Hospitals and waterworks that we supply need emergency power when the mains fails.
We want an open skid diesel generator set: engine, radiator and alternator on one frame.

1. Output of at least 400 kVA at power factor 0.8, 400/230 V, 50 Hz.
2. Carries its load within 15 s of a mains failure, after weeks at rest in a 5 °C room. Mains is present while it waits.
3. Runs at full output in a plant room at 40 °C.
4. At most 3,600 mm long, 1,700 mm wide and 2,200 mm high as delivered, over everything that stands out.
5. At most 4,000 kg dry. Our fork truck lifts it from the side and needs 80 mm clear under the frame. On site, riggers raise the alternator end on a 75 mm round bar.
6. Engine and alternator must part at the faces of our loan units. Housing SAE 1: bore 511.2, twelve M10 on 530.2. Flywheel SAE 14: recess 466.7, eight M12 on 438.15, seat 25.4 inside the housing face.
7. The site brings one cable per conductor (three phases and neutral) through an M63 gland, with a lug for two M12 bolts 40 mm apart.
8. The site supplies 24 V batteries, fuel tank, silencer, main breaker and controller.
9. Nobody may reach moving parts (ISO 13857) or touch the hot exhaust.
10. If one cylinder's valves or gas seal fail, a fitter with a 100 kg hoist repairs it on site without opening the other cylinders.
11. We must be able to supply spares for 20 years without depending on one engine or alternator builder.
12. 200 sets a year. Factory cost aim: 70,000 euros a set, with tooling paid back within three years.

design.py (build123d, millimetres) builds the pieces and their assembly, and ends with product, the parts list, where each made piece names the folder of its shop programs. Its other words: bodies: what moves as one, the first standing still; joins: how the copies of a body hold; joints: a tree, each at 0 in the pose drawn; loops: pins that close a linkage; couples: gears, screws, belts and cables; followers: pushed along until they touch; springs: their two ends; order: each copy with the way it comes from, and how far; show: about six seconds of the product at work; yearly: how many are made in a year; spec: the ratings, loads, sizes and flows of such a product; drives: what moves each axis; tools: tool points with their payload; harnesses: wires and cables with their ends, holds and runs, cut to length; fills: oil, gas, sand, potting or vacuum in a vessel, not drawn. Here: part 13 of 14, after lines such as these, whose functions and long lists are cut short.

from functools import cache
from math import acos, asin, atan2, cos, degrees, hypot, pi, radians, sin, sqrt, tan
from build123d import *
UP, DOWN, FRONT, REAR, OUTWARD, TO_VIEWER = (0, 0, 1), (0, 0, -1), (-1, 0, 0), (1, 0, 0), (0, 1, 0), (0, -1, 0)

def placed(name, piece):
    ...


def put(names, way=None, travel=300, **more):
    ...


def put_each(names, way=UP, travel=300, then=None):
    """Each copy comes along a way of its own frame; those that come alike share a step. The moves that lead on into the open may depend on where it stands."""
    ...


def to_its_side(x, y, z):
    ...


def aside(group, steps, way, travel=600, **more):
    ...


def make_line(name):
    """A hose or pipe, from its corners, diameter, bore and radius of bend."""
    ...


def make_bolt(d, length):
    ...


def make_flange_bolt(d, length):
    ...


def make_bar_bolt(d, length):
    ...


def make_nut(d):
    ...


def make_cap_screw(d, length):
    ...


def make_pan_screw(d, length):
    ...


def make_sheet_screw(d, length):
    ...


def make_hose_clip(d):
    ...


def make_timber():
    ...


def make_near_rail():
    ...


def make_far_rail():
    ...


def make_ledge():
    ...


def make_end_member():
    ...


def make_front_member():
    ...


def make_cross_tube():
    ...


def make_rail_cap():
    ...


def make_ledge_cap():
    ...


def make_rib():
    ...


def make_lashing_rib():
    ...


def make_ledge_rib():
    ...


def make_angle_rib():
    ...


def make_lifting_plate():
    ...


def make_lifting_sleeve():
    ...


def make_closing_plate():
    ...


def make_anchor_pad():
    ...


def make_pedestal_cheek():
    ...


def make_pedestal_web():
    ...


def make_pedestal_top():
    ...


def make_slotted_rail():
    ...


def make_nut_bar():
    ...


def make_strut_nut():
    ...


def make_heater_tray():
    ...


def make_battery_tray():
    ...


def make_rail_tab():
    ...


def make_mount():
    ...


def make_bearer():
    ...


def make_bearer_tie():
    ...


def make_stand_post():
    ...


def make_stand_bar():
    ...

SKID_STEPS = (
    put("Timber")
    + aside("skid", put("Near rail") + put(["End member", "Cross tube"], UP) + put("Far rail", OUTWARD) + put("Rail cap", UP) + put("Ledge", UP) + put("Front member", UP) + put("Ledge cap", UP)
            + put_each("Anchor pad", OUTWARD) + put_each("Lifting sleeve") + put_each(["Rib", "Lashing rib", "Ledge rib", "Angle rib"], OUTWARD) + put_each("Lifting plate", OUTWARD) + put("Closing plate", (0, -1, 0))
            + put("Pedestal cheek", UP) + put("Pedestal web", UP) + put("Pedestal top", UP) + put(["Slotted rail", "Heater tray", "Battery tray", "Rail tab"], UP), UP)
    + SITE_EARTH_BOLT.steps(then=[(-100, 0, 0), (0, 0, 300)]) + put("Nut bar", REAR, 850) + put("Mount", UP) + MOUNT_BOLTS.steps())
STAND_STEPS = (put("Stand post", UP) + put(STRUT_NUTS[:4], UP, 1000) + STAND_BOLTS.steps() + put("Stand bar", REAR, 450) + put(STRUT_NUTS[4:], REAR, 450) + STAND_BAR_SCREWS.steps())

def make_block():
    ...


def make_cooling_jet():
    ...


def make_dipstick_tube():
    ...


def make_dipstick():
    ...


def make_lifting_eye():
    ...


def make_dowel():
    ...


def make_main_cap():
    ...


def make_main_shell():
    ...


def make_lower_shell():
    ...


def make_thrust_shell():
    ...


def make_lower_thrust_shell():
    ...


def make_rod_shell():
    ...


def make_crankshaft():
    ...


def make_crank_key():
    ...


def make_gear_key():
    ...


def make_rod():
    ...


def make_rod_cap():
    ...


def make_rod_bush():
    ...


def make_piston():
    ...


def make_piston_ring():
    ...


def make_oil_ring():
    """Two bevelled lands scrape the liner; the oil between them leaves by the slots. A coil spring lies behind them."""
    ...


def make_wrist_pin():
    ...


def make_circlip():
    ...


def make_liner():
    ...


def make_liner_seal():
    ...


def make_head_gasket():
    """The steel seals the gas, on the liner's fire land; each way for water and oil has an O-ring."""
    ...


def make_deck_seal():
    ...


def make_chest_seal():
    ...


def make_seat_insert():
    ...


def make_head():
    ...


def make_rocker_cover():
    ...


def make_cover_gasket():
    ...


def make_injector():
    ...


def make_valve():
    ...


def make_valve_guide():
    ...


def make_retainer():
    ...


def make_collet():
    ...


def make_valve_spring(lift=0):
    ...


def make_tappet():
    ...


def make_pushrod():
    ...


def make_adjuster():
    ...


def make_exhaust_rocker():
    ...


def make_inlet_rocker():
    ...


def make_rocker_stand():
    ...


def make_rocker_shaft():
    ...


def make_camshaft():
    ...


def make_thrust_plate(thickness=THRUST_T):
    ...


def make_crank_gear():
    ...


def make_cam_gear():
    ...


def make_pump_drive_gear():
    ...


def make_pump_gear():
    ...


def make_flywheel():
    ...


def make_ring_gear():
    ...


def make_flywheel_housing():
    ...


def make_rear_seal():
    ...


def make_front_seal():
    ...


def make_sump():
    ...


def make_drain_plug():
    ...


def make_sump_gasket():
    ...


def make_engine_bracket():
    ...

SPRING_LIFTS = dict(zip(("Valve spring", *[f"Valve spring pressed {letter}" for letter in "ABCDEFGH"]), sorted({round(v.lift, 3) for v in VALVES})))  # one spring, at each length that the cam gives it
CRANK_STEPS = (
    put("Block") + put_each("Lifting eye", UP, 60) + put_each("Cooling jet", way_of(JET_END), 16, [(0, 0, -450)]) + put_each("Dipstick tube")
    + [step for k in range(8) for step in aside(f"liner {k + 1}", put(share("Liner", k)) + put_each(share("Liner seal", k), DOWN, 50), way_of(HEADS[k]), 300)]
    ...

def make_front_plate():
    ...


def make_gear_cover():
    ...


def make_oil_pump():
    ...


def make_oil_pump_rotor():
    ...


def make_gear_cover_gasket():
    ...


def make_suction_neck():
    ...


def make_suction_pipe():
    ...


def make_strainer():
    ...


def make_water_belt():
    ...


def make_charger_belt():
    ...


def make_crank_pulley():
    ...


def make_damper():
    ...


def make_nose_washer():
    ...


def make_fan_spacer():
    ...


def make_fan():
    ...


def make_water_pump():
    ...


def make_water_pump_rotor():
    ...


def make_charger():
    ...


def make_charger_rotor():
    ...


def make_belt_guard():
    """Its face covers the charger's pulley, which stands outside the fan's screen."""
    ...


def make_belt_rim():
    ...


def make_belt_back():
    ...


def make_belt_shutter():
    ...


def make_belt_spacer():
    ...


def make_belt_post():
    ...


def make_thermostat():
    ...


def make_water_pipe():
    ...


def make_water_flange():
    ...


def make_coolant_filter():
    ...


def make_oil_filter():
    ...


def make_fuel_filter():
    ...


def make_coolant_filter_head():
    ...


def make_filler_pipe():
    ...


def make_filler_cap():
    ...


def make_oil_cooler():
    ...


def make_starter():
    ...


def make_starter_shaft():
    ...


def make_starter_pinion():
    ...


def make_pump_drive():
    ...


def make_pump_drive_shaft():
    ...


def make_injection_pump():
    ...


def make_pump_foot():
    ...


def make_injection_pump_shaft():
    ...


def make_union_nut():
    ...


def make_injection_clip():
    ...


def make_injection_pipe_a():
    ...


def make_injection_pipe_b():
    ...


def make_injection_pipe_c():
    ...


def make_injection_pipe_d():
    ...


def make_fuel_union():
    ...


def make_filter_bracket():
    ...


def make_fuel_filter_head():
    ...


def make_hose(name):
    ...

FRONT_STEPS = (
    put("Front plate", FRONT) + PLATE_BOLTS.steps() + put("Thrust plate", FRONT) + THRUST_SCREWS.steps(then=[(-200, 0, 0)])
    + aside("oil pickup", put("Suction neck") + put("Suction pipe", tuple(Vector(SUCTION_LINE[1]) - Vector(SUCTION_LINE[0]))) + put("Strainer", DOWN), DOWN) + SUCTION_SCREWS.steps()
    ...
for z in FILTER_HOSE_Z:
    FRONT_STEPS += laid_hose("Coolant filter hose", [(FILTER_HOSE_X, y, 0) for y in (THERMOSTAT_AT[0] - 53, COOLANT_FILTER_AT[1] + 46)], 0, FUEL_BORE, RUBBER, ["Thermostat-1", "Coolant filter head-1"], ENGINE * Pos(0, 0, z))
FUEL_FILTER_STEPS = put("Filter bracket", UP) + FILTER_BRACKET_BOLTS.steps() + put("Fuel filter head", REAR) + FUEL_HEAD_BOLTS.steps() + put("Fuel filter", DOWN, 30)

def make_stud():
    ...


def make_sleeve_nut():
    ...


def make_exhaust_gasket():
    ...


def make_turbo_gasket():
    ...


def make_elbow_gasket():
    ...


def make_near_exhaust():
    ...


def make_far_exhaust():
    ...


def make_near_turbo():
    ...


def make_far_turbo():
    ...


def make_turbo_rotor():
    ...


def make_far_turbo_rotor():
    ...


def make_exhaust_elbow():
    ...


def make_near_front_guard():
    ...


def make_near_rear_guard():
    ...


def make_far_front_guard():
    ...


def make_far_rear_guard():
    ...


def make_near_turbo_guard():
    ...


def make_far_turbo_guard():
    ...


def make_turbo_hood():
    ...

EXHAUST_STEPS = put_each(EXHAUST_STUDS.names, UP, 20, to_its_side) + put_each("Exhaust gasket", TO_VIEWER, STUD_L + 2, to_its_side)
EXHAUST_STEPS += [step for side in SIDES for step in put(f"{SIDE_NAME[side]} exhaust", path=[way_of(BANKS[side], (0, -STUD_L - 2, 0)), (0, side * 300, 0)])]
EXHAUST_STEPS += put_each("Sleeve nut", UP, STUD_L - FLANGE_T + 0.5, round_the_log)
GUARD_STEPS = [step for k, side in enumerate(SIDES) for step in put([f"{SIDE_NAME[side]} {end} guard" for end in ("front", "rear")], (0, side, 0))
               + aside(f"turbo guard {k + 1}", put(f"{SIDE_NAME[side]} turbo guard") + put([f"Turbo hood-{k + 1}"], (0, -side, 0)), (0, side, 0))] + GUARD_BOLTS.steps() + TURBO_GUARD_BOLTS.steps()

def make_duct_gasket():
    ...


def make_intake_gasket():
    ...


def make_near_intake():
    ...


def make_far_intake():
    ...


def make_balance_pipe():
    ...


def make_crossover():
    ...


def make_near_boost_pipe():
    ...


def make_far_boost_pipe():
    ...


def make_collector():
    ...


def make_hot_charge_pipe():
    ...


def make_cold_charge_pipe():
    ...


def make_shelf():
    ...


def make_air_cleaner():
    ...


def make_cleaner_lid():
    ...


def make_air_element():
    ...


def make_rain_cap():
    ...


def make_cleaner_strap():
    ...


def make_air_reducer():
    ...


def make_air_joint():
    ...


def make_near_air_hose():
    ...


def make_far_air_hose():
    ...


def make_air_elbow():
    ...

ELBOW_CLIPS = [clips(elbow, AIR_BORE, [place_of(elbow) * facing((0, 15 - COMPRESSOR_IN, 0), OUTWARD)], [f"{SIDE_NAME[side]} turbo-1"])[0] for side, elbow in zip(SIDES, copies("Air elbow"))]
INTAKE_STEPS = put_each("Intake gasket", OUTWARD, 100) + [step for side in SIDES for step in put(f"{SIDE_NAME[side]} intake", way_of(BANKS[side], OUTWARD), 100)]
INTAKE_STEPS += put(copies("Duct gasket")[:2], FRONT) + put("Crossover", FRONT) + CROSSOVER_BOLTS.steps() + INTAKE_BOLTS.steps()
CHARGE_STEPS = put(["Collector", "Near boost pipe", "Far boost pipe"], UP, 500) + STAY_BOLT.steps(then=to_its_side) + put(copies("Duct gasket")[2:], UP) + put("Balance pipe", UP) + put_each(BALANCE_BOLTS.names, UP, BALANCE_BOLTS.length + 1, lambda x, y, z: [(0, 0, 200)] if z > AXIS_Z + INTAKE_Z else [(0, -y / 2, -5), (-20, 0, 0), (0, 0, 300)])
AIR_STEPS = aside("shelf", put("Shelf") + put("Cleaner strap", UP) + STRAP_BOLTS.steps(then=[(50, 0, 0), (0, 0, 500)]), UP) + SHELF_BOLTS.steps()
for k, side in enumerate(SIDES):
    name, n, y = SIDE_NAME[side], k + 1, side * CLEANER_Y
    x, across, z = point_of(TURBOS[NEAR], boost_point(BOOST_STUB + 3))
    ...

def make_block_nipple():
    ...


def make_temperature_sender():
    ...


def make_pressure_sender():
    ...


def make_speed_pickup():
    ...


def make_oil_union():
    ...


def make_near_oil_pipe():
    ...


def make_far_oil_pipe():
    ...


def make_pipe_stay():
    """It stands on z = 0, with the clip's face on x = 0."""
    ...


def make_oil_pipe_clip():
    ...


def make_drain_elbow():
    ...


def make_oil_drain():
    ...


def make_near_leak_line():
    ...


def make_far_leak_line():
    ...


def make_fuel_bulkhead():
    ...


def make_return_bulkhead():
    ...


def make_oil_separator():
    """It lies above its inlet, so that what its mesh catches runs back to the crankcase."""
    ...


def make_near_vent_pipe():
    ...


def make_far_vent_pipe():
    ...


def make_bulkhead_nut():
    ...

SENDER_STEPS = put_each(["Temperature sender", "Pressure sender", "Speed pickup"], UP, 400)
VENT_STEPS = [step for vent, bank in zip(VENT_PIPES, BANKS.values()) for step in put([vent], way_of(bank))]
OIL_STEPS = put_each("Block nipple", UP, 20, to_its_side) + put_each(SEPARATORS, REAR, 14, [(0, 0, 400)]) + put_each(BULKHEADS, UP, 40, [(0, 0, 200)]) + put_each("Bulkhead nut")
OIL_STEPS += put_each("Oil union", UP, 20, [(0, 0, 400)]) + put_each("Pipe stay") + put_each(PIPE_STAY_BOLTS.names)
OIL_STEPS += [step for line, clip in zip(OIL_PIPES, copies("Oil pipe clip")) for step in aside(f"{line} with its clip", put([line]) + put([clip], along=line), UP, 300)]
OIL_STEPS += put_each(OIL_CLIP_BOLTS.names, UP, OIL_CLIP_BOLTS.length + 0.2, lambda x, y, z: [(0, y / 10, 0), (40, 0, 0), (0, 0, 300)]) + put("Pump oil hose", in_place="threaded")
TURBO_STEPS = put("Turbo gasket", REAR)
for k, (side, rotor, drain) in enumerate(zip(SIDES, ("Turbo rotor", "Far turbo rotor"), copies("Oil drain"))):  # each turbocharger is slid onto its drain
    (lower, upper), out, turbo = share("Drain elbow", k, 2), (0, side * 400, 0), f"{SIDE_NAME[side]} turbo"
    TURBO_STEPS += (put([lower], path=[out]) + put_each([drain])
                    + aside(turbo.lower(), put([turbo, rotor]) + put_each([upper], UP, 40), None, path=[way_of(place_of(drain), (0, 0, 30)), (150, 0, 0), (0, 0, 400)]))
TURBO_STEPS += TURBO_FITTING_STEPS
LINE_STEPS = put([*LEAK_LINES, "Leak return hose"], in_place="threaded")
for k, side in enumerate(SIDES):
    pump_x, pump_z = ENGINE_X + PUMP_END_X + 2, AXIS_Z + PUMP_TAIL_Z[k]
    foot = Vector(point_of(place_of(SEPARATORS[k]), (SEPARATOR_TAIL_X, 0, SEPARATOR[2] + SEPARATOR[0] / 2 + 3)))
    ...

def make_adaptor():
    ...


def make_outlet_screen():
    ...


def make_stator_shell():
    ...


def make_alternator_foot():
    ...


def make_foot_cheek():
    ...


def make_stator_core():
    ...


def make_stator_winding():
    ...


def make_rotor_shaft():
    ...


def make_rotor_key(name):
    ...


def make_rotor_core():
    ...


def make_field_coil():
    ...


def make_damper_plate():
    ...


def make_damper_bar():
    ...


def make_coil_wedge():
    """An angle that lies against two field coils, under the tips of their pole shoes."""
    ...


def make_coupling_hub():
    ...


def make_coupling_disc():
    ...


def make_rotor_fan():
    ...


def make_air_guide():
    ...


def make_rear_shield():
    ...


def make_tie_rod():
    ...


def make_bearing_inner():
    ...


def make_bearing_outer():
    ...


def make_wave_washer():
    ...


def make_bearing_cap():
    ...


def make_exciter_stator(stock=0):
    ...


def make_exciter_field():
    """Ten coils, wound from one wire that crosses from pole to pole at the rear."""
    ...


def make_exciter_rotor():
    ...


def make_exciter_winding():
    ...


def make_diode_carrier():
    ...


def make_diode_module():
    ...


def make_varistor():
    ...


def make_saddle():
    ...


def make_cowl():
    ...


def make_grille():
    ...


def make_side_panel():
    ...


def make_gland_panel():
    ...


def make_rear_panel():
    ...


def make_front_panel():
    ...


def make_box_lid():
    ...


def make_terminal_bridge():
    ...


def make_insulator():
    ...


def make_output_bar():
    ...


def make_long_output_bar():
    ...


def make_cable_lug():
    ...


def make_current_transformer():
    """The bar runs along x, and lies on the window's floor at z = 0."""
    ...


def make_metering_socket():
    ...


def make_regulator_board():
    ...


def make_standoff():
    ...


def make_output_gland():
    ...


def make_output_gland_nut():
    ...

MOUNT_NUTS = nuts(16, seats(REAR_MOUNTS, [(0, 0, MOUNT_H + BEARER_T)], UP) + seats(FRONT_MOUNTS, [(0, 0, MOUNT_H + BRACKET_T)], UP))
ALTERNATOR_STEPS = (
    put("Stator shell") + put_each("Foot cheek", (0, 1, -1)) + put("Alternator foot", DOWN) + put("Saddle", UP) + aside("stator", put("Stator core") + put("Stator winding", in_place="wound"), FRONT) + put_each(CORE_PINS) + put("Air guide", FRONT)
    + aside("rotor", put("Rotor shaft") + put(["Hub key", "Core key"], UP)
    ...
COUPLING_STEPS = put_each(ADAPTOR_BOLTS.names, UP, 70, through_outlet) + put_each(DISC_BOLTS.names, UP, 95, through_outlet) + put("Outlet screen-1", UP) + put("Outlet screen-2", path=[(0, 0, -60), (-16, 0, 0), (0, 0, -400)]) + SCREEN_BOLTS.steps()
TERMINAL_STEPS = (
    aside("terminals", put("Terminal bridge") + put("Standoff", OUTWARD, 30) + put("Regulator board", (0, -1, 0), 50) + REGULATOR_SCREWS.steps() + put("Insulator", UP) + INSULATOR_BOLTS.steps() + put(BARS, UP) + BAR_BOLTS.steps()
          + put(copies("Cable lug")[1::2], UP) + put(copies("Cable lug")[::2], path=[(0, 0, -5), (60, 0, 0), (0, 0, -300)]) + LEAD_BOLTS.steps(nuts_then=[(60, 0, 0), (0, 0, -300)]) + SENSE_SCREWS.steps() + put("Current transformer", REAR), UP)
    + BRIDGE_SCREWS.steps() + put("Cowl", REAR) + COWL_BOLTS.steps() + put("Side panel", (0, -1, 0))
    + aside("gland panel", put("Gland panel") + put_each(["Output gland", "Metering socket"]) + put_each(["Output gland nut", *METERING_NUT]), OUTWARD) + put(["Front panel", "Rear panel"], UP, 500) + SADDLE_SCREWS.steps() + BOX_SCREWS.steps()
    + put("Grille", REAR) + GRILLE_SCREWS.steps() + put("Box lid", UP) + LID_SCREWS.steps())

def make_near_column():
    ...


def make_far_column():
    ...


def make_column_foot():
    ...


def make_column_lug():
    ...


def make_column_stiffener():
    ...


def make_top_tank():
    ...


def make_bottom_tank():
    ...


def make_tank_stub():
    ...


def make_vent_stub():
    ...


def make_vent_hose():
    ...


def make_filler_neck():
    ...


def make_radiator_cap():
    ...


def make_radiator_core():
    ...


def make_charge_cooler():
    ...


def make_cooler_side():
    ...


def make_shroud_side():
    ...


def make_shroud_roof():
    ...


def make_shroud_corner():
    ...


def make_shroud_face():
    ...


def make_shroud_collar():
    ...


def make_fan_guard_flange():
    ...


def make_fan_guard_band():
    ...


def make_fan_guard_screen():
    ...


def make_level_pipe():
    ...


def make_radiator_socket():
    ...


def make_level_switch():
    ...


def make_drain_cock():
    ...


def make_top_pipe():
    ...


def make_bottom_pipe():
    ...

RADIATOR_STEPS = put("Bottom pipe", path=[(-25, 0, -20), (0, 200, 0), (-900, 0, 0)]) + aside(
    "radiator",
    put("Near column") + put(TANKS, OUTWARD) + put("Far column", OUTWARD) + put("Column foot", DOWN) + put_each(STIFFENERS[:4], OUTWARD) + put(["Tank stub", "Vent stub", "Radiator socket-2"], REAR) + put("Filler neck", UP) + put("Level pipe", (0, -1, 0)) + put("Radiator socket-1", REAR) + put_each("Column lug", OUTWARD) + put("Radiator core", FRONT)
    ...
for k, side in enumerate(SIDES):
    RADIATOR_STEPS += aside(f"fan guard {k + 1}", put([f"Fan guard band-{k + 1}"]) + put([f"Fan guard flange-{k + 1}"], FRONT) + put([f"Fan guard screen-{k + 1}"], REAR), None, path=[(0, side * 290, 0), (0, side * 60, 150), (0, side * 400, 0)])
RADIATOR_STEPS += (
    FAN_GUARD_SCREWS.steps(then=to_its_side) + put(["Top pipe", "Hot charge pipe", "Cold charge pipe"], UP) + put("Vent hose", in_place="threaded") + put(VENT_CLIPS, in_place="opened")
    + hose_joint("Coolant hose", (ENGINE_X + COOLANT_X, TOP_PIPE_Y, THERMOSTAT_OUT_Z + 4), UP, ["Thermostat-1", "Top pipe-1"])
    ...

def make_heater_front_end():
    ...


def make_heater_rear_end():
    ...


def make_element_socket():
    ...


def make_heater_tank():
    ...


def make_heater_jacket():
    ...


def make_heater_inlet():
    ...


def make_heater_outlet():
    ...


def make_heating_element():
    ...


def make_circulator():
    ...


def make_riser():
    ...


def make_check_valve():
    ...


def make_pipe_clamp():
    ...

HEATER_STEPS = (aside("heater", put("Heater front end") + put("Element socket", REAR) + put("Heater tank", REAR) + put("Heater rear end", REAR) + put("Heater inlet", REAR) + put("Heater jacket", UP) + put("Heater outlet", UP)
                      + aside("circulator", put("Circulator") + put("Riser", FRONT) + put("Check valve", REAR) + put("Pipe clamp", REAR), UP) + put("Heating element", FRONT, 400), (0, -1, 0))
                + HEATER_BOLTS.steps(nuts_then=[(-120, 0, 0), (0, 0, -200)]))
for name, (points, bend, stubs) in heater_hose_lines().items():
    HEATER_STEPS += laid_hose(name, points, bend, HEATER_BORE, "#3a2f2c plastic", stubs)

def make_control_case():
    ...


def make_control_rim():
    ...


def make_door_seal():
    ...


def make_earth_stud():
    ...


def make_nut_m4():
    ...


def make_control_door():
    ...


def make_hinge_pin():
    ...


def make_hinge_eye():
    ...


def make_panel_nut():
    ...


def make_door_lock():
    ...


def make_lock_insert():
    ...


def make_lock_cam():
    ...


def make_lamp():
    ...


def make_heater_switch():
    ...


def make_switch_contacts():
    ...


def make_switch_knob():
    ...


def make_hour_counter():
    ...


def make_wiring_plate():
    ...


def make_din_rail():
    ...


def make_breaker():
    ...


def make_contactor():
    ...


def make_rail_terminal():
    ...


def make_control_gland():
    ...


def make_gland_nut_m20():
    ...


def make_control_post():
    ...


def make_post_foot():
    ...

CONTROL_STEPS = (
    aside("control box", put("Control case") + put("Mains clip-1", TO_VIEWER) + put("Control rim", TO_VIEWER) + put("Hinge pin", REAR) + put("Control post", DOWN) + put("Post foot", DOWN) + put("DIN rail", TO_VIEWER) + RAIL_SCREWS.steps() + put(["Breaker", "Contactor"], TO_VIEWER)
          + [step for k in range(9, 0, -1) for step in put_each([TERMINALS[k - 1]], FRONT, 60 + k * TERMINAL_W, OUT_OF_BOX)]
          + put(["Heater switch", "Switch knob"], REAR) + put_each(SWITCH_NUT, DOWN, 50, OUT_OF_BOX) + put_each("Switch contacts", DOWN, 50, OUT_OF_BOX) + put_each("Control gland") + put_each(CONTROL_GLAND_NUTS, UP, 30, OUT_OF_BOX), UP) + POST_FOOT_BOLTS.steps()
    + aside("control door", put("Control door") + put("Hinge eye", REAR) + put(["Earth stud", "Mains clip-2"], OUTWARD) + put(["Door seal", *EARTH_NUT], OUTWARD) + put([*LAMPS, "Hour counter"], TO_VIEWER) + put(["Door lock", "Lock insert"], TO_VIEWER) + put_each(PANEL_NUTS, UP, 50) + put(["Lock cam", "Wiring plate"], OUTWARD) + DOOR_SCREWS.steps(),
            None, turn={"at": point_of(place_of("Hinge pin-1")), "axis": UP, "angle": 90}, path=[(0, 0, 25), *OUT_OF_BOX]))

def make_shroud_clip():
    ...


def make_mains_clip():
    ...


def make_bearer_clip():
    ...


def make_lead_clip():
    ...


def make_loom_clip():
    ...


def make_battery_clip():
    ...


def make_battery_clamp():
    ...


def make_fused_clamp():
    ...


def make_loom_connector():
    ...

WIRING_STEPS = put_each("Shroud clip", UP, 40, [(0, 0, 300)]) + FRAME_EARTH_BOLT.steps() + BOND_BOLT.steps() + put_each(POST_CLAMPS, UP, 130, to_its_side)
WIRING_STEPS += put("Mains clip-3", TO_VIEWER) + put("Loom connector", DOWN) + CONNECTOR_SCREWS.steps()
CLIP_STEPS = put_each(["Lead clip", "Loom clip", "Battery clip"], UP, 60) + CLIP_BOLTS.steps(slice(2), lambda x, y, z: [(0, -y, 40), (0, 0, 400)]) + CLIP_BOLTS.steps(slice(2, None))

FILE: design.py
ORDER = (SKID_STEPS
         + aside("set", CRANK_STEPS + SENDER_STEPS + CLIP_STEPS + INTAKE_STEPS + VENT_STEPS + FRONT_STEPS + aside("alternator", ALTERNATOR_STEPS, REAR) + COUPLING_STEPS + EXHAUST_STEPS + TURBO_STEPS + put_each("Air elbow", (0, -1, 0), 24, [(0, 0, 300)]) + put(ELBOW_CLIPS, in_place="opened"), UP, 1000)
         + put_each(MOUNT_NUTS, UP, 35, to_its_side) + TERMINAL_STEPS + OIL_STEPS + FUEL_FILTER_STEPS + CHARGE_STEPS + RADIATOR_STEPS + AIR_STEPS + LINE_STEPS + GUARD_STEPS + HEATER_STEPS + CONTROL_STEPS + STAND_STEPS + WIRING_STEPS)

if __name__ == "__main__":
    assembly = Compound(children=[
        *placed("Timber", make_timber()),  # Timber
        *placed("Near rail", make_near_rail()),  # Near rail
        *placed("Far rail", make_far_rail()),  # Far rail
        *placed("Ledge", make_ledge()),  # Ledge
        *placed("End member", make_end_member()),  # End member
        *placed("Front member", make_front_member()),  # Front member
        *placed("Cross tube", make_cross_tube()),  # Cross tube
        *placed("Rail cap", make_rail_cap()),  # Rail cap
        *placed("Ledge cap", make_ledge_cap()),  # Ledge cap
        *placed("Rib", make_rib()),  # Rib
        *placed("Lashing rib", make_lashing_rib()),  # Lashing rib
        *placed("Ledge rib", make_ledge_rib()),  # Ledge rib
        *placed("Angle rib", make_angle_rib()),  # Angle rib
        *placed("Lifting plate", make_lifting_plate()),  # Lifting plate
        *placed("Lifting sleeve", make_lifting_sleeve()),  # Lifting sleeve
        *placed("Closing plate", make_closing_plate()),  # Closing plate
        *placed("Anchor pad", make_anchor_pad()),  # Anchor pad
        *placed("Pedestal cheek", make_pedestal_cheek()),  # Pedestal cheek
        *placed("Pedestal web", make_pedestal_web()),  # Pedestal web
        *placed("Pedestal top", make_pedestal_top()),  # Pedestal top
        *placed("Slotted rail", make_slotted_rail()),  # Slotted rail
        *placed("Heater tray", make_heater_tray()),  # Heater tray
        *placed("Battery tray", make_battery_tray()),  # Battery tray
        *placed("Rail tab", make_rail_tab()),  # Rail tab
        *placed("Mount", make_mount()),  # Mount
        *placed("Nut bar", make_nut_bar()),  # Nut bar
        *placed("Bearer", make_bearer()),  # Bearer
        *placed("Bearer tie", make_bearer_tie()),  # Bearer tie
        *placed("Stand post", make_stand_post()),  # Stand post
        *placed("Stand bar", make_stand_bar()),  # Stand bar
        *placed("Bolt M12x25", make_bolt(12, 25)),  # Bolt M12x25
        *placed("Cap screw M12x16", make_cap_screw(12, 16)),  # Cap screw M12x16
        *placed("Strut nut", make_strut_nut()),  # Strut nut
        *placed("Bolt M12x45", make_bolt(12, 45)),  # Bolt M12x45
        *placed("Nut M12", make_nut(12)),  # Nut M12
        *placed("Block", make_block()),  # Block
        *placed("Cooling jet", make_cooling_jet()),  # Cooling jet
        *placed("Dipstick tube", make_dipstick_tube()),  # Dipstick tube
        *placed("Dipstick", make_dipstick()),  # Dipstick
        *placed("Lifting eye", make_lifting_eye()),  # Lifting eye
        *placed("Dowel", make_dowel()),  # Dowel
        *placed("Main cap", make_main_cap()),  # Main cap
        *placed("Main shell", make_main_shell()),  # Main shell
        *placed("Thrust shell", make_thrust_shell()),  # Thrust shell
        *placed("Lower shell", make_lower_shell()),  # Lower shell
        *placed("Lower thrust shell", make_lower_thrust_shell()),  # Lower thrust shell
        *placed("Crankshaft", make_crankshaft()),  # Crankshaft
        *placed("Crank key", make_crank_key()),  # Crank key
        *placed("Liner", make_liner()),  # Liner
        *placed("Liner seal", make_liner_seal()),  # Liner seal
        *placed("Rod", make_rod()),  # Rod
        *placed("Rod cap", make_rod_cap()),  # Rod cap
        *placed("Rod shell", make_rod_shell()),  # Rod shell
        *placed("Rod bush", make_rod_bush()),  # Rod bush
        *placed("Piston", make_piston()),  # Piston
        *placed("Piston ring", make_piston_ring()),  # Piston ring
        *placed("Oil ring", make_oil_ring()),  # Oil ring
        *placed("Wrist pin", make_wrist_pin()),  # Wrist pin
        *placed("Circlip", make_circlip()),  # Circlip
        *placed("Head gasket", make_head_gasket()),  # Head gasket
        *placed("Deck seal", make_deck_seal()),  # Deck seal
        *placed("Chest seal", make_chest_seal()),  # Chest seal
        *placed("Head", make_head()),  # Head
        *placed("Cover gasket", make_cover_gasket()),  # Cover gasket
        *placed("Rocker cover", make_rocker_cover()),  # Rocker cover
        *placed("Injector", make_injector()),  # Injector
        *placed("Fuel union", make_fuel_union()),  # Fuel union
        *placed("Valve", make_valve()),  # Valve
        *placed("Valve guide", make_valve_guide()),  # Valve guide
        *placed("Seat insert", make_seat_insert()),  # Seat insert
        *placed("Retainer", make_retainer()),  # Retainer
        *placed("Collet", make_collet()),  # Collet
        *placed("Valve spring", make_valve_spring()),  # Valve spring
        *placed("Inlet rocker", make_inlet_rocker()),  # Inlet rocker
        *placed("Exhaust rocker", make_exhaust_rocker()),  # Exhaust rocker
        *placed("Valve spring pressed B", make_valve_spring(SPRING_LIFTS["Valve spring pressed B"])),  # Valve spring pressed B
        *placed("Valve spring pressed C", make_valve_spring(SPRING_LIFTS["Valve spring pressed C"])),  # Valve spring pressed C
        *placed("Valve spring pressed A", make_valve_spring(SPRING_LIFTS["Valve spring pressed A"])),  # Valve spring pressed A
        *placed("Adjuster", make_adjuster()),  # Adjuster
        *placed("Tappet", make_tappet()),  # Tappet
        *placed("Pushrod", make_pushrod()),  # Pushrod
        *placed("Rocker stand", make_rocker_stand()),  # Rocker stand
        *placed("Rocker shaft", make_rocker_shaft()),  # Rocker shaft
        *placed("Camshaft", make_camshaft()),  # Camshaft
        *placed("Thrust plate", make_thrust_plate()),  # Thrust plate
        *placed("Gear key", make_gear_key()),  # Gear key
        *placed("Crank gear", make_crank_gear()),  # Crank gear
        *placed("Cam gear", make_cam_gear()),  # Cam gear
        *placed("Pump drive gear", make_pump_drive_gear()),  # Pump drive gear
        *placed("Pump gear", make_pump_gear()),  # Pump gear
        *placed("Flywheel", make_flywheel()),  # Flywheel
        *placed("Ring gear", make_ring_gear()),  # Ring gear
        *placed("Flywheel housing", make_flywheel_housing()),  # Flywheel housing
        *placed("Rear seal", make_rear_seal()),  # Rear seal
        *placed("Front seal", make_front_seal()),  # Front seal
        *placed("Sump gasket", make_sump_gasket()),  # Sump gasket
        *placed("Sump", make_sump()),  # Sump
        *placed("Drain plug", make_drain_plug()),  # Drain plug
        *placed("Engine bracket", make_engine_bracket()),  # Engine bracket
        *placed("Bolt M20x120", make_bolt(20, 120)),  # Bolt M20x120
        *placed("Cap screw M12x55", make_cap_screw(12, 55)),  # Cap screw M12x55
        *placed("Cap screw M16x160", make_cap_screw(16, 160)),  # Cap screw M16x160
        *placed("Cap screw M8x35", make_cap_screw(8, 35)),  # Cap screw M8x35
        *placed("Cap screw M8x60", make_cap_screw(8, 60)),  # Cap screw M8x60
        *placed("Bolt M16x40", make_bolt(16, 40)),  # Bolt M16x40
        *placed("Bolt M12x35", make_bolt(12, 35)),  # Bolt M12x35
        *placed("Bolt M16x60", make_bolt(16, 60)),  # Bolt M16x60
        *placed("Bolt M10x25", make_bolt(10, 25)),  # Bolt M10x25
        *placed("Bolt M10x20", make_bolt(10, 20)),  # Bolt M10x20
        *placed("Cap screw M8x20", make_cap_screw(8, 20)),  # Cap screw M8x20
        *placed("Flange bolt M10x25", make_flange_bolt(10, 25)),  # Flange bolt M10x25
        *placed("Bolt M24x60", make_bolt(24, 60)),  # Bolt M24x60
        *placed("Bolt M10x160", make_bolt(10, 160)),  # Bolt M10x160
        *placed("Front plate", make_front_plate()),  # Front plate
        *placed("Gear cover gasket", make_gear_cover_gasket()),  # Gear cover gasket
        *placed("Gear cover", make_gear_cover()),  # Gear cover
        *placed("Oil pump", make_oil_pump()),  # Oil pump
        *placed("Oil pump rotor", make_oil_pump_rotor()),  # Oil pump rotor
        *placed("Suction neck", make_suction_neck()),  # Suction neck
        *placed("Suction pipe", make_suction_pipe()),  # Suction pipe
        *placed("Strainer", make_strainer()),  # Strainer
        *placed("Crank pulley", make_crank_pulley()),  # Crank pulley
        *placed("Nose washer", make_nose_washer()),  # Nose washer
        *placed("Damper", make_damper()),  # Damper
        *placed("Fan spacer", make_fan_spacer()),  # Fan spacer
        *placed("Fan", make_fan()),  # Fan
        *placed("Water pump", make_water_pump()),  # Water pump
        *placed("Water pump rotor", make_water_pump_rotor()),  # Water pump rotor
        *placed("Charger", make_charger()),  # Charger
        *placed("Charger rotor", make_charger_rotor()),  # Charger rotor
        *placed("Water belt", make_water_belt()),  # Water belt
        *placed("Charger belt", make_charger_belt()),  # Charger belt
        *placed("Belt guard", make_belt_guard()),  # Belt guard
        *placed("Belt back", make_belt_back()),  # Belt back
        *placed("Belt rim", make_belt_rim()),  # Belt rim
        *placed("Belt shutter", make_belt_shutter()),  # Belt shutter
        *placed("Belt spacer", make_belt_spacer()),  # Belt spacer
        *placed("Belt post", make_belt_post()),  # Belt post
        *placed("Thermostat", make_thermostat()),  # Thermostat
        *placed("Water pipe", make_water_pipe()),  # Water pipe
        *placed("Water flange", make_water_flange()),  # Water flange
        *placed("Coolant filter head", make_coolant_filter_head()),  # Coolant filter head
        *placed("Coolant filter", make_coolant_filter()),  # Coolant filter
        *placed("Filler pipe", make_filler_pipe()),  # Filler pipe
        *placed("Filler cap", make_filler_cap()),  # Filler cap
        *placed("Oil cooler", make_oil_cooler()),  # Oil cooler
        *placed("Oil filter", make_oil_filter()),  # Oil filter
        *placed("Starter", make_starter()),  # Starter
        *placed("Starter shaft", make_starter_shaft()),  # Starter shaft
        *placed("Starter pinion", make_starter_pinion()),  # Starter pinion
        *placed("Pump drive", make_pump_drive()),  # Pump drive
        *placed("Pump drive shaft", make_pump_drive_shaft()),  # Pump drive shaft
        *placed("Injection pump", make_injection_pump()),  # Injection pump
        *placed("Pump foot", make_pump_foot()),  # Pump foot
        *placed("Union nut", make_union_nut()),  # Union nut
        *placed("Injection clip", make_injection_clip()),  # Injection clip
        *placed("Injection pump shaft", make_injection_pump_shaft()),  # Injection pump shaft
        *placed("Injection pipe A", make_injection_pipe_a()),  # Injection pipe A
        *placed("Injection pipe B", make_injection_pipe_b()),  # Injection pipe B
        *placed("Injection pipe C", make_injection_pipe_c()),  # Injection pipe C
        *placed("Injection pipe D", make_injection_pipe_d()),  # Injection pipe D
        *placed("Filter bracket", make_filter_bracket()),  # Filter bracket
        *placed("Fuel filter head", make_fuel_filter_head()),  # Fuel filter head
        *placed("Fuel filter", make_fuel_filter()),  # Fuel filter
        *placed("Delivery hose", make_hose("Delivery hose")),  # Delivery hose
        *placed("Pump hose", make_hose("Pump hose")),  # Pump hose
        *placed("Hose clip 50", make_hose_clip(50)),  # Hose clip 50
        *placed("Bypass hose", make_line("Bypass hose")),  # Bypass hose
        *placed("Hose clip 24", make_hose_clip(24)),  # Hose clip 24
        *placed("Coolant filter hose", make_line("Coolant filter hose")),  # Coolant filter hose
        *placed("Hose clip 18", make_hose_clip(18)),  # Hose clip 18
        *placed("Hot stud M10x42", make_stud()),  # Hot stud M10x42
        *placed("Sleeve nut", make_sleeve_nut()),  # Sleeve nut
        *placed("Hot bolt M10x25", make_bolt(10, 25)),  # Hot bolt M10x25
        *placed("Hot bolt M8x20", make_bolt(8, 20)),  # Hot bolt M8x20
        *placed("Bolt M8x16", make_bolt(8, 16)),  # Bolt M8x16
        *placed("Near exhaust", make_near_exhaust()),  # Near exhaust
        *placed("Near turbo", make_near_turbo()),  # Near turbo
        *placed("Near front guard", make_near_front_guard()),  # Near front guard
        *placed("Near rear guard", make_near_rear_guard()),  # Near rear guard
        *placed("Near turbo guard", make_near_turbo_guard()),  # Near turbo guard
        *placed("Turbo hood", make_turbo_hood()),  # Turbo hood
        *placed("Far exhaust", make_far_exhaust()),  # Far exhaust
        *placed("Far turbo", make_far_turbo()),  # Far turbo
        *placed("Far front guard", make_far_front_guard()),  # Far front guard
        *placed("Far rear guard", make_far_rear_guard()),  # Far rear guard
        *placed("Far turbo guard", make_far_turbo_guard()),  # Far turbo guard
        *placed("Exhaust gasket", make_exhaust_gasket()),  # Exhaust gasket
        *placed("Turbo rotor", make_turbo_rotor()),  # Turbo rotor
        *placed("Far turbo rotor", make_far_turbo_rotor()),  # Far turbo rotor
        *placed("Exhaust elbow", make_exhaust_elbow()),  # Exhaust elbow
        *placed("Turbo gasket", make_turbo_gasket()),  # Turbo gasket
        *placed("Elbow gasket", make_elbow_gasket()),  # Elbow gasket
        *placed("Cap screw M8x100", make_cap_screw(8, 100)),  # Cap screw M8x100
        *placed("Cap screw M8x25", make_cap_screw(8, 25)),  # Cap screw M8x25
        *placed("Near intake", make_near_intake()),  # Near intake
        *placed("Far intake", make_far_intake()),  # Far intake
        *placed("Balance pipe", make_balance_pipe()),  # Balance pipe
        *placed("Crossover", make_crossover()),  # Crossover
        *placed("Near boost pipe", make_near_boost_pipe()),  # Near boost pipe
        *placed("Far boost pipe", make_far_boost_pipe()),  # Far boost pipe
        *placed("Hot charge pipe", make_hot_charge_pipe()),  # Hot charge pipe
        *placed("Cold charge pipe", make_cold_charge_pipe()),  # Cold charge pipe
        *placed("Intake gasket", make_intake_gasket()),  # Intake gasket
        *placed("Duct gasket", make_duct_gasket()),  # Duct gasket
        *placed("Collector", make_collector()),  # Collector
        *placed("Shelf", make_shelf()),  # Shelf
        *placed("Air cleaner", make_air_cleaner()),  # Air cleaner
        *placed("Cleaner lid", make_cleaner_lid()),  # Cleaner lid
        *placed("Air element", make_air_element()),  # Air element
        *placed("Rain cap", make_rain_cap()),  # Rain cap
        *placed("Cleaner strap", make_cleaner_strap()),  # Cleaner strap
        *placed("Air reducer", make_air_reducer()),  # Air reducer
        *placed("Air joint", make_air_joint()),  # Air joint
        *placed("Near air hose", make_near_air_hose()),  # Near air hose
        *placed("Far air hose", make_far_air_hose()),  # Far air hose
        *placed("Air elbow", make_air_elbow()),  # Air elbow
        *placed("Hose clip 104", make_hose_clip(104)),  # Hose clip 104
        *placed("Boost hose", make_hose("Boost hose")),  # Boost hose
        *placed("Hose clip 68", make_hose_clip(68)),  # Hose clip 68
        *placed("Hose clip 126", make_hose_clip(126)),  # Hose clip 126
        *placed("Hose clip 114", make_hose_clip(114)),  # Hose clip 114
        *placed("Hose clip 156", make_hose_clip(156)),  # Hose clip 156
        *placed("Block nipple", make_block_nipple()),  # Block nipple
        *placed("Oil separator", make_oil_separator()),  # Oil separator
        *placed("Near vent pipe", make_near_vent_pipe()),  # Near vent pipe
        *placed("Far vent pipe", make_far_vent_pipe()),  # Far vent pipe
        *placed("Oil union", make_oil_union()),  # Oil union
        *placed("Near oil pipe", make_near_oil_pipe()),  # Near oil pipe
        *placed("Far oil pipe", make_far_oil_pipe()),  # Far oil pipe
        *placed("Near leak line", make_near_leak_line()),  # Near leak line
        *placed("Far leak line", make_far_leak_line()),  # Far leak line
        *placed("Fuel bulkhead", make_fuel_bulkhead()),  # Fuel bulkhead
        *placed("Return bulkhead", make_return_bulkhead()),  # Return bulkhead
        *placed("Bulkhead nut", make_bulkhead_nut()),  # Bulkhead nut
        *placed("Temperature sender", make_temperature_sender()),  # Temperature sender
        *placed("Pressure sender", make_pressure_sender()),  # Pressure sender
        *placed("Speed pickup", make_speed_pickup()),  # Speed pickup
        *placed("Leak return hose", make_line("Leak return hose")),  # Leak return hose
        *placed("Oil drain", make_oil_drain()),  # Oil drain
        *placed("Breather hose", make_line("Breather hose")),  # Breather hose
        *placed("Fuel feed", make_line("Fuel feed")),  # Fuel feed
        *placed("Filter inlet hose", make_line("Filter inlet hose")),  # Filter inlet hose
        *placed("Drain elbow", make_drain_elbow()),  # Drain elbow
        *placed("Pipe stay", make_pipe_stay()),  # Pipe stay
        *placed("Oil pipe clip", make_oil_pipe_clip()),  # Oil pipe clip

        *placed("Pump oil hose", make_line("Pump oil hose")),  # Pump oil hose
        *placed("Fuel return", make_line("Fuel return")),  # Fuel return
        *placed("Filter outlet hose", make_line("Filter outlet hose")),  # Filter outlet hose
        *placed("Adaptor", make_adaptor()),  # Adaptor
        *placed("Outlet screen", make_outlet_screen()),  # Outlet screen
        *placed("Stator shell", make_stator_shell()),  # Stator shell
        *placed("Alternator foot", make_alternator_foot()),  # Alternator foot
        *placed("Foot cheek", make_foot_cheek()),  # Foot cheek
        *placed("Stator core", make_stator_core()),  # Stator core
        *placed("Stator winding", make_stator_winding()),  # Stator winding
        *placed("Rotor shaft", make_rotor_shaft()),  # Rotor shaft
        *placed("Rotor core", make_rotor_core()),  # Rotor core
        *placed("Field coil", make_field_coil()),  # Field coil
        *placed("Damper plate", make_damper_plate()),  # Damper plate
        *placed("Damper bar", make_damper_bar()),  # Damper bar
        *placed("Coil wedge", make_coil_wedge()),  # Coil wedge
        *placed("Hub key", make_rotor_key("Hub key")),  # Hub key
        *placed("Core key", make_rotor_key("Core key")),  # Core key
        *placed("Exciter key", make_rotor_key("Exciter key")),  # Exciter key
        *placed("Coupling hub", make_coupling_hub()),  # Coupling hub
        *placed("Coupling disc", make_coupling_disc()),  # Coupling disc
        *placed("Rotor fan", make_rotor_fan()),  # Rotor fan
        *placed("Air guide", make_air_guide()),  # Air guide
        *placed("Rear shield", make_rear_shield()),  # Rear shield
        *placed("Tie rod", make_tie_rod()),  # Tie rod
        *placed("Nut M14", make_nut(14)),  # Nut M14
        *placed("Bearing inner", make_bearing_inner()),  # Bearing inner
        *placed("Bearing outer", make_bearing_outer()),  # Bearing outer
        *placed("Wave washer", make_wave_washer()),  # Wave washer
        *placed("Bearing cap", make_bearing_cap()),  # Bearing cap
        *placed("Exciter stator", make_exciter_stator()),  # Exciter stator
        *placed("Exciter field", make_exciter_field()),  # Exciter field
        *placed("Exciter rotor", make_exciter_rotor()),  # Exciter rotor
        *placed("Exciter winding", make_exciter_winding()),  # Exciter winding
        *placed("Diode carrier", make_diode_carrier()),  # Diode carrier
        *placed("Diode module", make_diode_module()),  # Diode module
        *placed("Varistor", make_varistor()),  # Varistor
        *placed("Saddle", make_saddle()),  # Saddle
        *placed("Cowl", make_cowl()),  # Cowl
        *placed("Grille", make_grille()),  # Grille
        *placed("Rear panel", make_rear_panel()),  # Rear panel
        *placed("Front panel", make_front_panel()),  # Front panel
        *placed("Side panel", make_side_panel()),  # Side panel
        *placed("Gland panel", make_gland_panel()),  # Gland panel
        *placed("Box lid", make_box_lid()),  # Box lid
        *placed("Terminal bridge", make_terminal_bridge()),  # Terminal bridge
        *placed("Insulator", make_insulator()),  # Insulator
        *placed("Long output bar", make_long_output_bar()),  # Long output bar
        *placed("Output bar", make_output_bar()),  # Output bar
        *placed("Cable lug", make_cable_lug()),  # Cable lug
        *placed("Current transformer", make_current_transformer()),  # Current transformer
        *placed("Metering socket", make_metering_socket()),  # Metering socket
        *placed("Regulator board", make_regulator_board()),  # Regulator board
        *placed("Standoff", make_standoff()),  # Standoff
        *placed("Output gland", make_output_gland()),  # Output gland
        *placed("Output gland nut", make_output_gland_nut()),  # Output gland nut
        *placed("Bolt M10x35", make_bolt(10, 35)),  # Bolt M10x35
        *placed("Bolt M6x10", make_bolt(6, 10)),  # Bolt M6x10
        *placed("Cap screw M8x70", make_cap_screw(8, 70)),  # Cap screw M8x70
        *placed("Cap screw M6x16", make_cap_screw(6, 16)),  # Cap screw M6x16
        *placed("Bolt M20x45", make_bolt(20, 45)),  # Bolt M20x45
        *placed("Nut M20", make_nut(20)),  # Nut M20
        *placed("Sheet screw 5.5x13", make_sheet_screw(5.5, 13)),  # Sheet screw 5.5x13
        *placed("Bar bolt M12x30", make_bar_bolt(12, 30)),  # Bar bolt M12x30
        *placed("Pan screw M4x10", make_pan_screw(4, 10)),  # Pan screw M4x10
        *placed("Nut M16", make_nut(16)),  # Nut M16
        *placed("Nut M8", make_nut(8)),  # Nut M8
        *placed("Near column", make_near_column()),  # Near column
        *placed("Far column", make_far_column()),  # Far column
        *placed("Column foot", make_column_foot()),  # Column foot
        *placed("Column lug", make_column_lug()),  # Column lug
        *placed("Bottom tank", make_bottom_tank()),  # Bottom tank
        *placed("Top tank", make_top_tank()),  # Top tank
        *placed("Tank stub", make_tank_stub()),  # Tank stub
        *placed("Vent stub", make_vent_stub()),  # Vent stub
        *placed("Vent hose", make_vent_hose()),  # Vent hose
        *placed("Filler neck", make_filler_neck()),  # Filler neck
        *placed("Radiator cap", make_radiator_cap()),  # Radiator cap
        *placed("Radiator core", make_radiator_core()),  # Radiator core
        *placed("Charge cooler", make_charge_cooler()),  # Charge cooler
        *placed("Cooler side", make_cooler_side()),  # Cooler side
        *placed("Column stiffener", make_column_stiffener()),  # Column stiffener
        *placed("Shroud side", make_shroud_side()),  # Shroud side
        *placed("Shroud roof", make_shroud_roof()),  # Shroud roof
        *placed("Shroud corner", make_shroud_corner()),  # Shroud corner
        *placed("Shroud face", make_shroud_face()),  # Shroud face
        *placed("Shroud collar", make_shroud_collar()),  # Shroud collar
        *placed("Fan guard flange", make_fan_guard_flange()),  # Fan guard flange
        *placed("Fan guard band", make_fan_guard_band()),  # Fan guard band
        *placed("Fan guard screen", make_fan_guard_screen()),  # Fan guard screen
        *placed("Level pipe", make_level_pipe()),  # Level pipe
        *placed("Radiator socket", make_radiator_socket()),  # Radiator socket
        *placed("Level switch", make_level_switch()),  # Level switch
        *placed("Drain cock", make_drain_cock()),  # Drain cock
        *placed("Top pipe", make_top_pipe()),  # Top pipe
        *placed("Bottom pipe", make_bottom_pipe()),  # Bottom pipe
        *placed("Coolant hose", make_hose("Coolant hose")),  # Coolant hose
        *placed("Charge hose", make_hose("Charge hose")),  # Charge hose
        *placed("Hose clip 92", make_hose_clip(92)),  # Hose clip 92
        *placed("Cooler hose", make_hose("Cooler hose")),  # Cooler hose
        *placed("Overflow hose", make_line("Overflow hose")),  # Overflow hose
        *placed("Heater front end", make_heater_front_end()),  # Heater front end
        *placed("Heater rear end", make_heater_rear_end()),  # Heater rear end
        *placed("Element socket", make_element_socket()),  # Element socket
        *placed("Heater tank", make_heater_tank()),  # Heater tank
        *placed("Heater jacket", make_heater_jacket()),  # Heater jacket
        *placed("Heater inlet", make_heater_inlet()),  # Heater inlet
        *placed("Heater outlet", make_heater_outlet()),  # Heater outlet
        *placed("Heating element", make_heating_element()),  # Heating element
        *placed("Circulator", make_circulator()),  # Circulator
        *placed("Riser", make_riser()),  # Riser
        *placed("Check valve", make_check_valve()),  # Check valve
        *placed("Pipe clamp", make_pipe_clamp()),  # Pipe clamp
        *placed("Feed hose", make_line("Feed hose")),  # Feed hose
        *placed("Loop hose", make_line("Loop hose")),  # Loop hose
        *placed("Return hose", make_line("Return hose")),  # Return hose
        *placed("Control case", make_control_case()),  # Control case
        *placed("Control rim", make_control_rim()),  # Control rim
        *placed("Control door", make_control_door()),  # Control door
        *placed("Door seal", make_door_seal()),  # Door seal
        *placed("Earth stud", make_earth_stud()),  # Earth stud
        *placed("Mains clip", make_mains_clip()),  # Mains clip
        *placed("Hinge pin", make_hinge_pin()),  # Hinge pin
        *placed("Hinge eye", make_hinge_eye()),  # Hinge eye
        *placed("Door lock", make_door_lock()),  # Door lock
        *placed("Lock insert", make_lock_insert()),  # Lock insert
        *placed("Lock cam", make_lock_cam()),  # Lock cam
        *placed("Red lamp", make_lamp()),  # Red lamp
        *placed("White lamp", make_lamp()),  # White lamp
        *placed("Green lamp", make_lamp()),  # Green lamp
        *placed("Heater switch", make_heater_switch()),  # Heater switch
        *placed("Switch contacts", make_switch_contacts()),  # Switch contacts
        *placed("Switch knob", make_switch_knob()),  # Switch knob
        *placed("Panel nut", make_panel_nut()),  # Panel nut
        *placed("Hour counter", make_hour_counter()),  # Hour counter
        *placed("Wiring plate", make_wiring_plate()),  # Wiring plate
        *placed("DIN rail", make_din_rail()),  # DIN rail
        *placed("Breaker", make_breaker()),  # Breaker
        *placed("Contactor", make_contactor()),  # Contactor
        *placed("Rail terminal", make_rail_terminal()),  # Rail terminal
        *placed("Earth terminal", make_rail_terminal()),  # Earth terminal
        *placed("Control gland", make_control_gland()),  # Control gland
        *placed("Gland nut M20", make_gland_nut_m20()),  # Gland nut M20
        *placed("Post foot", make_post_foot()),  # Post foot
        *placed("Control post", make_control_post()),  # Control post
        *placed("Nut M4", make_nut_m4()),  # Nut M4
        *placed("Shroud clip", make_shroud_clip()),  # Shroud clip
        *placed("Bearer clip", make_bearer_clip()),  # Bearer clip
        *placed("Lead clip", make_lead_clip()),  # Lead clip
        *placed("Loom clip", make_loom_clip()),  # Loom clip
        *placed("Battery clip", make_battery_clip()),  # Battery clip
        *placed("Fused clamp", make_fused_clamp()),  # Fused clamp
        *placed("Battery clamp", make_battery_clamp()),  # Battery clamp
        *placed("Loom connector", make_loom_connector()),  # Loom connector
    ])
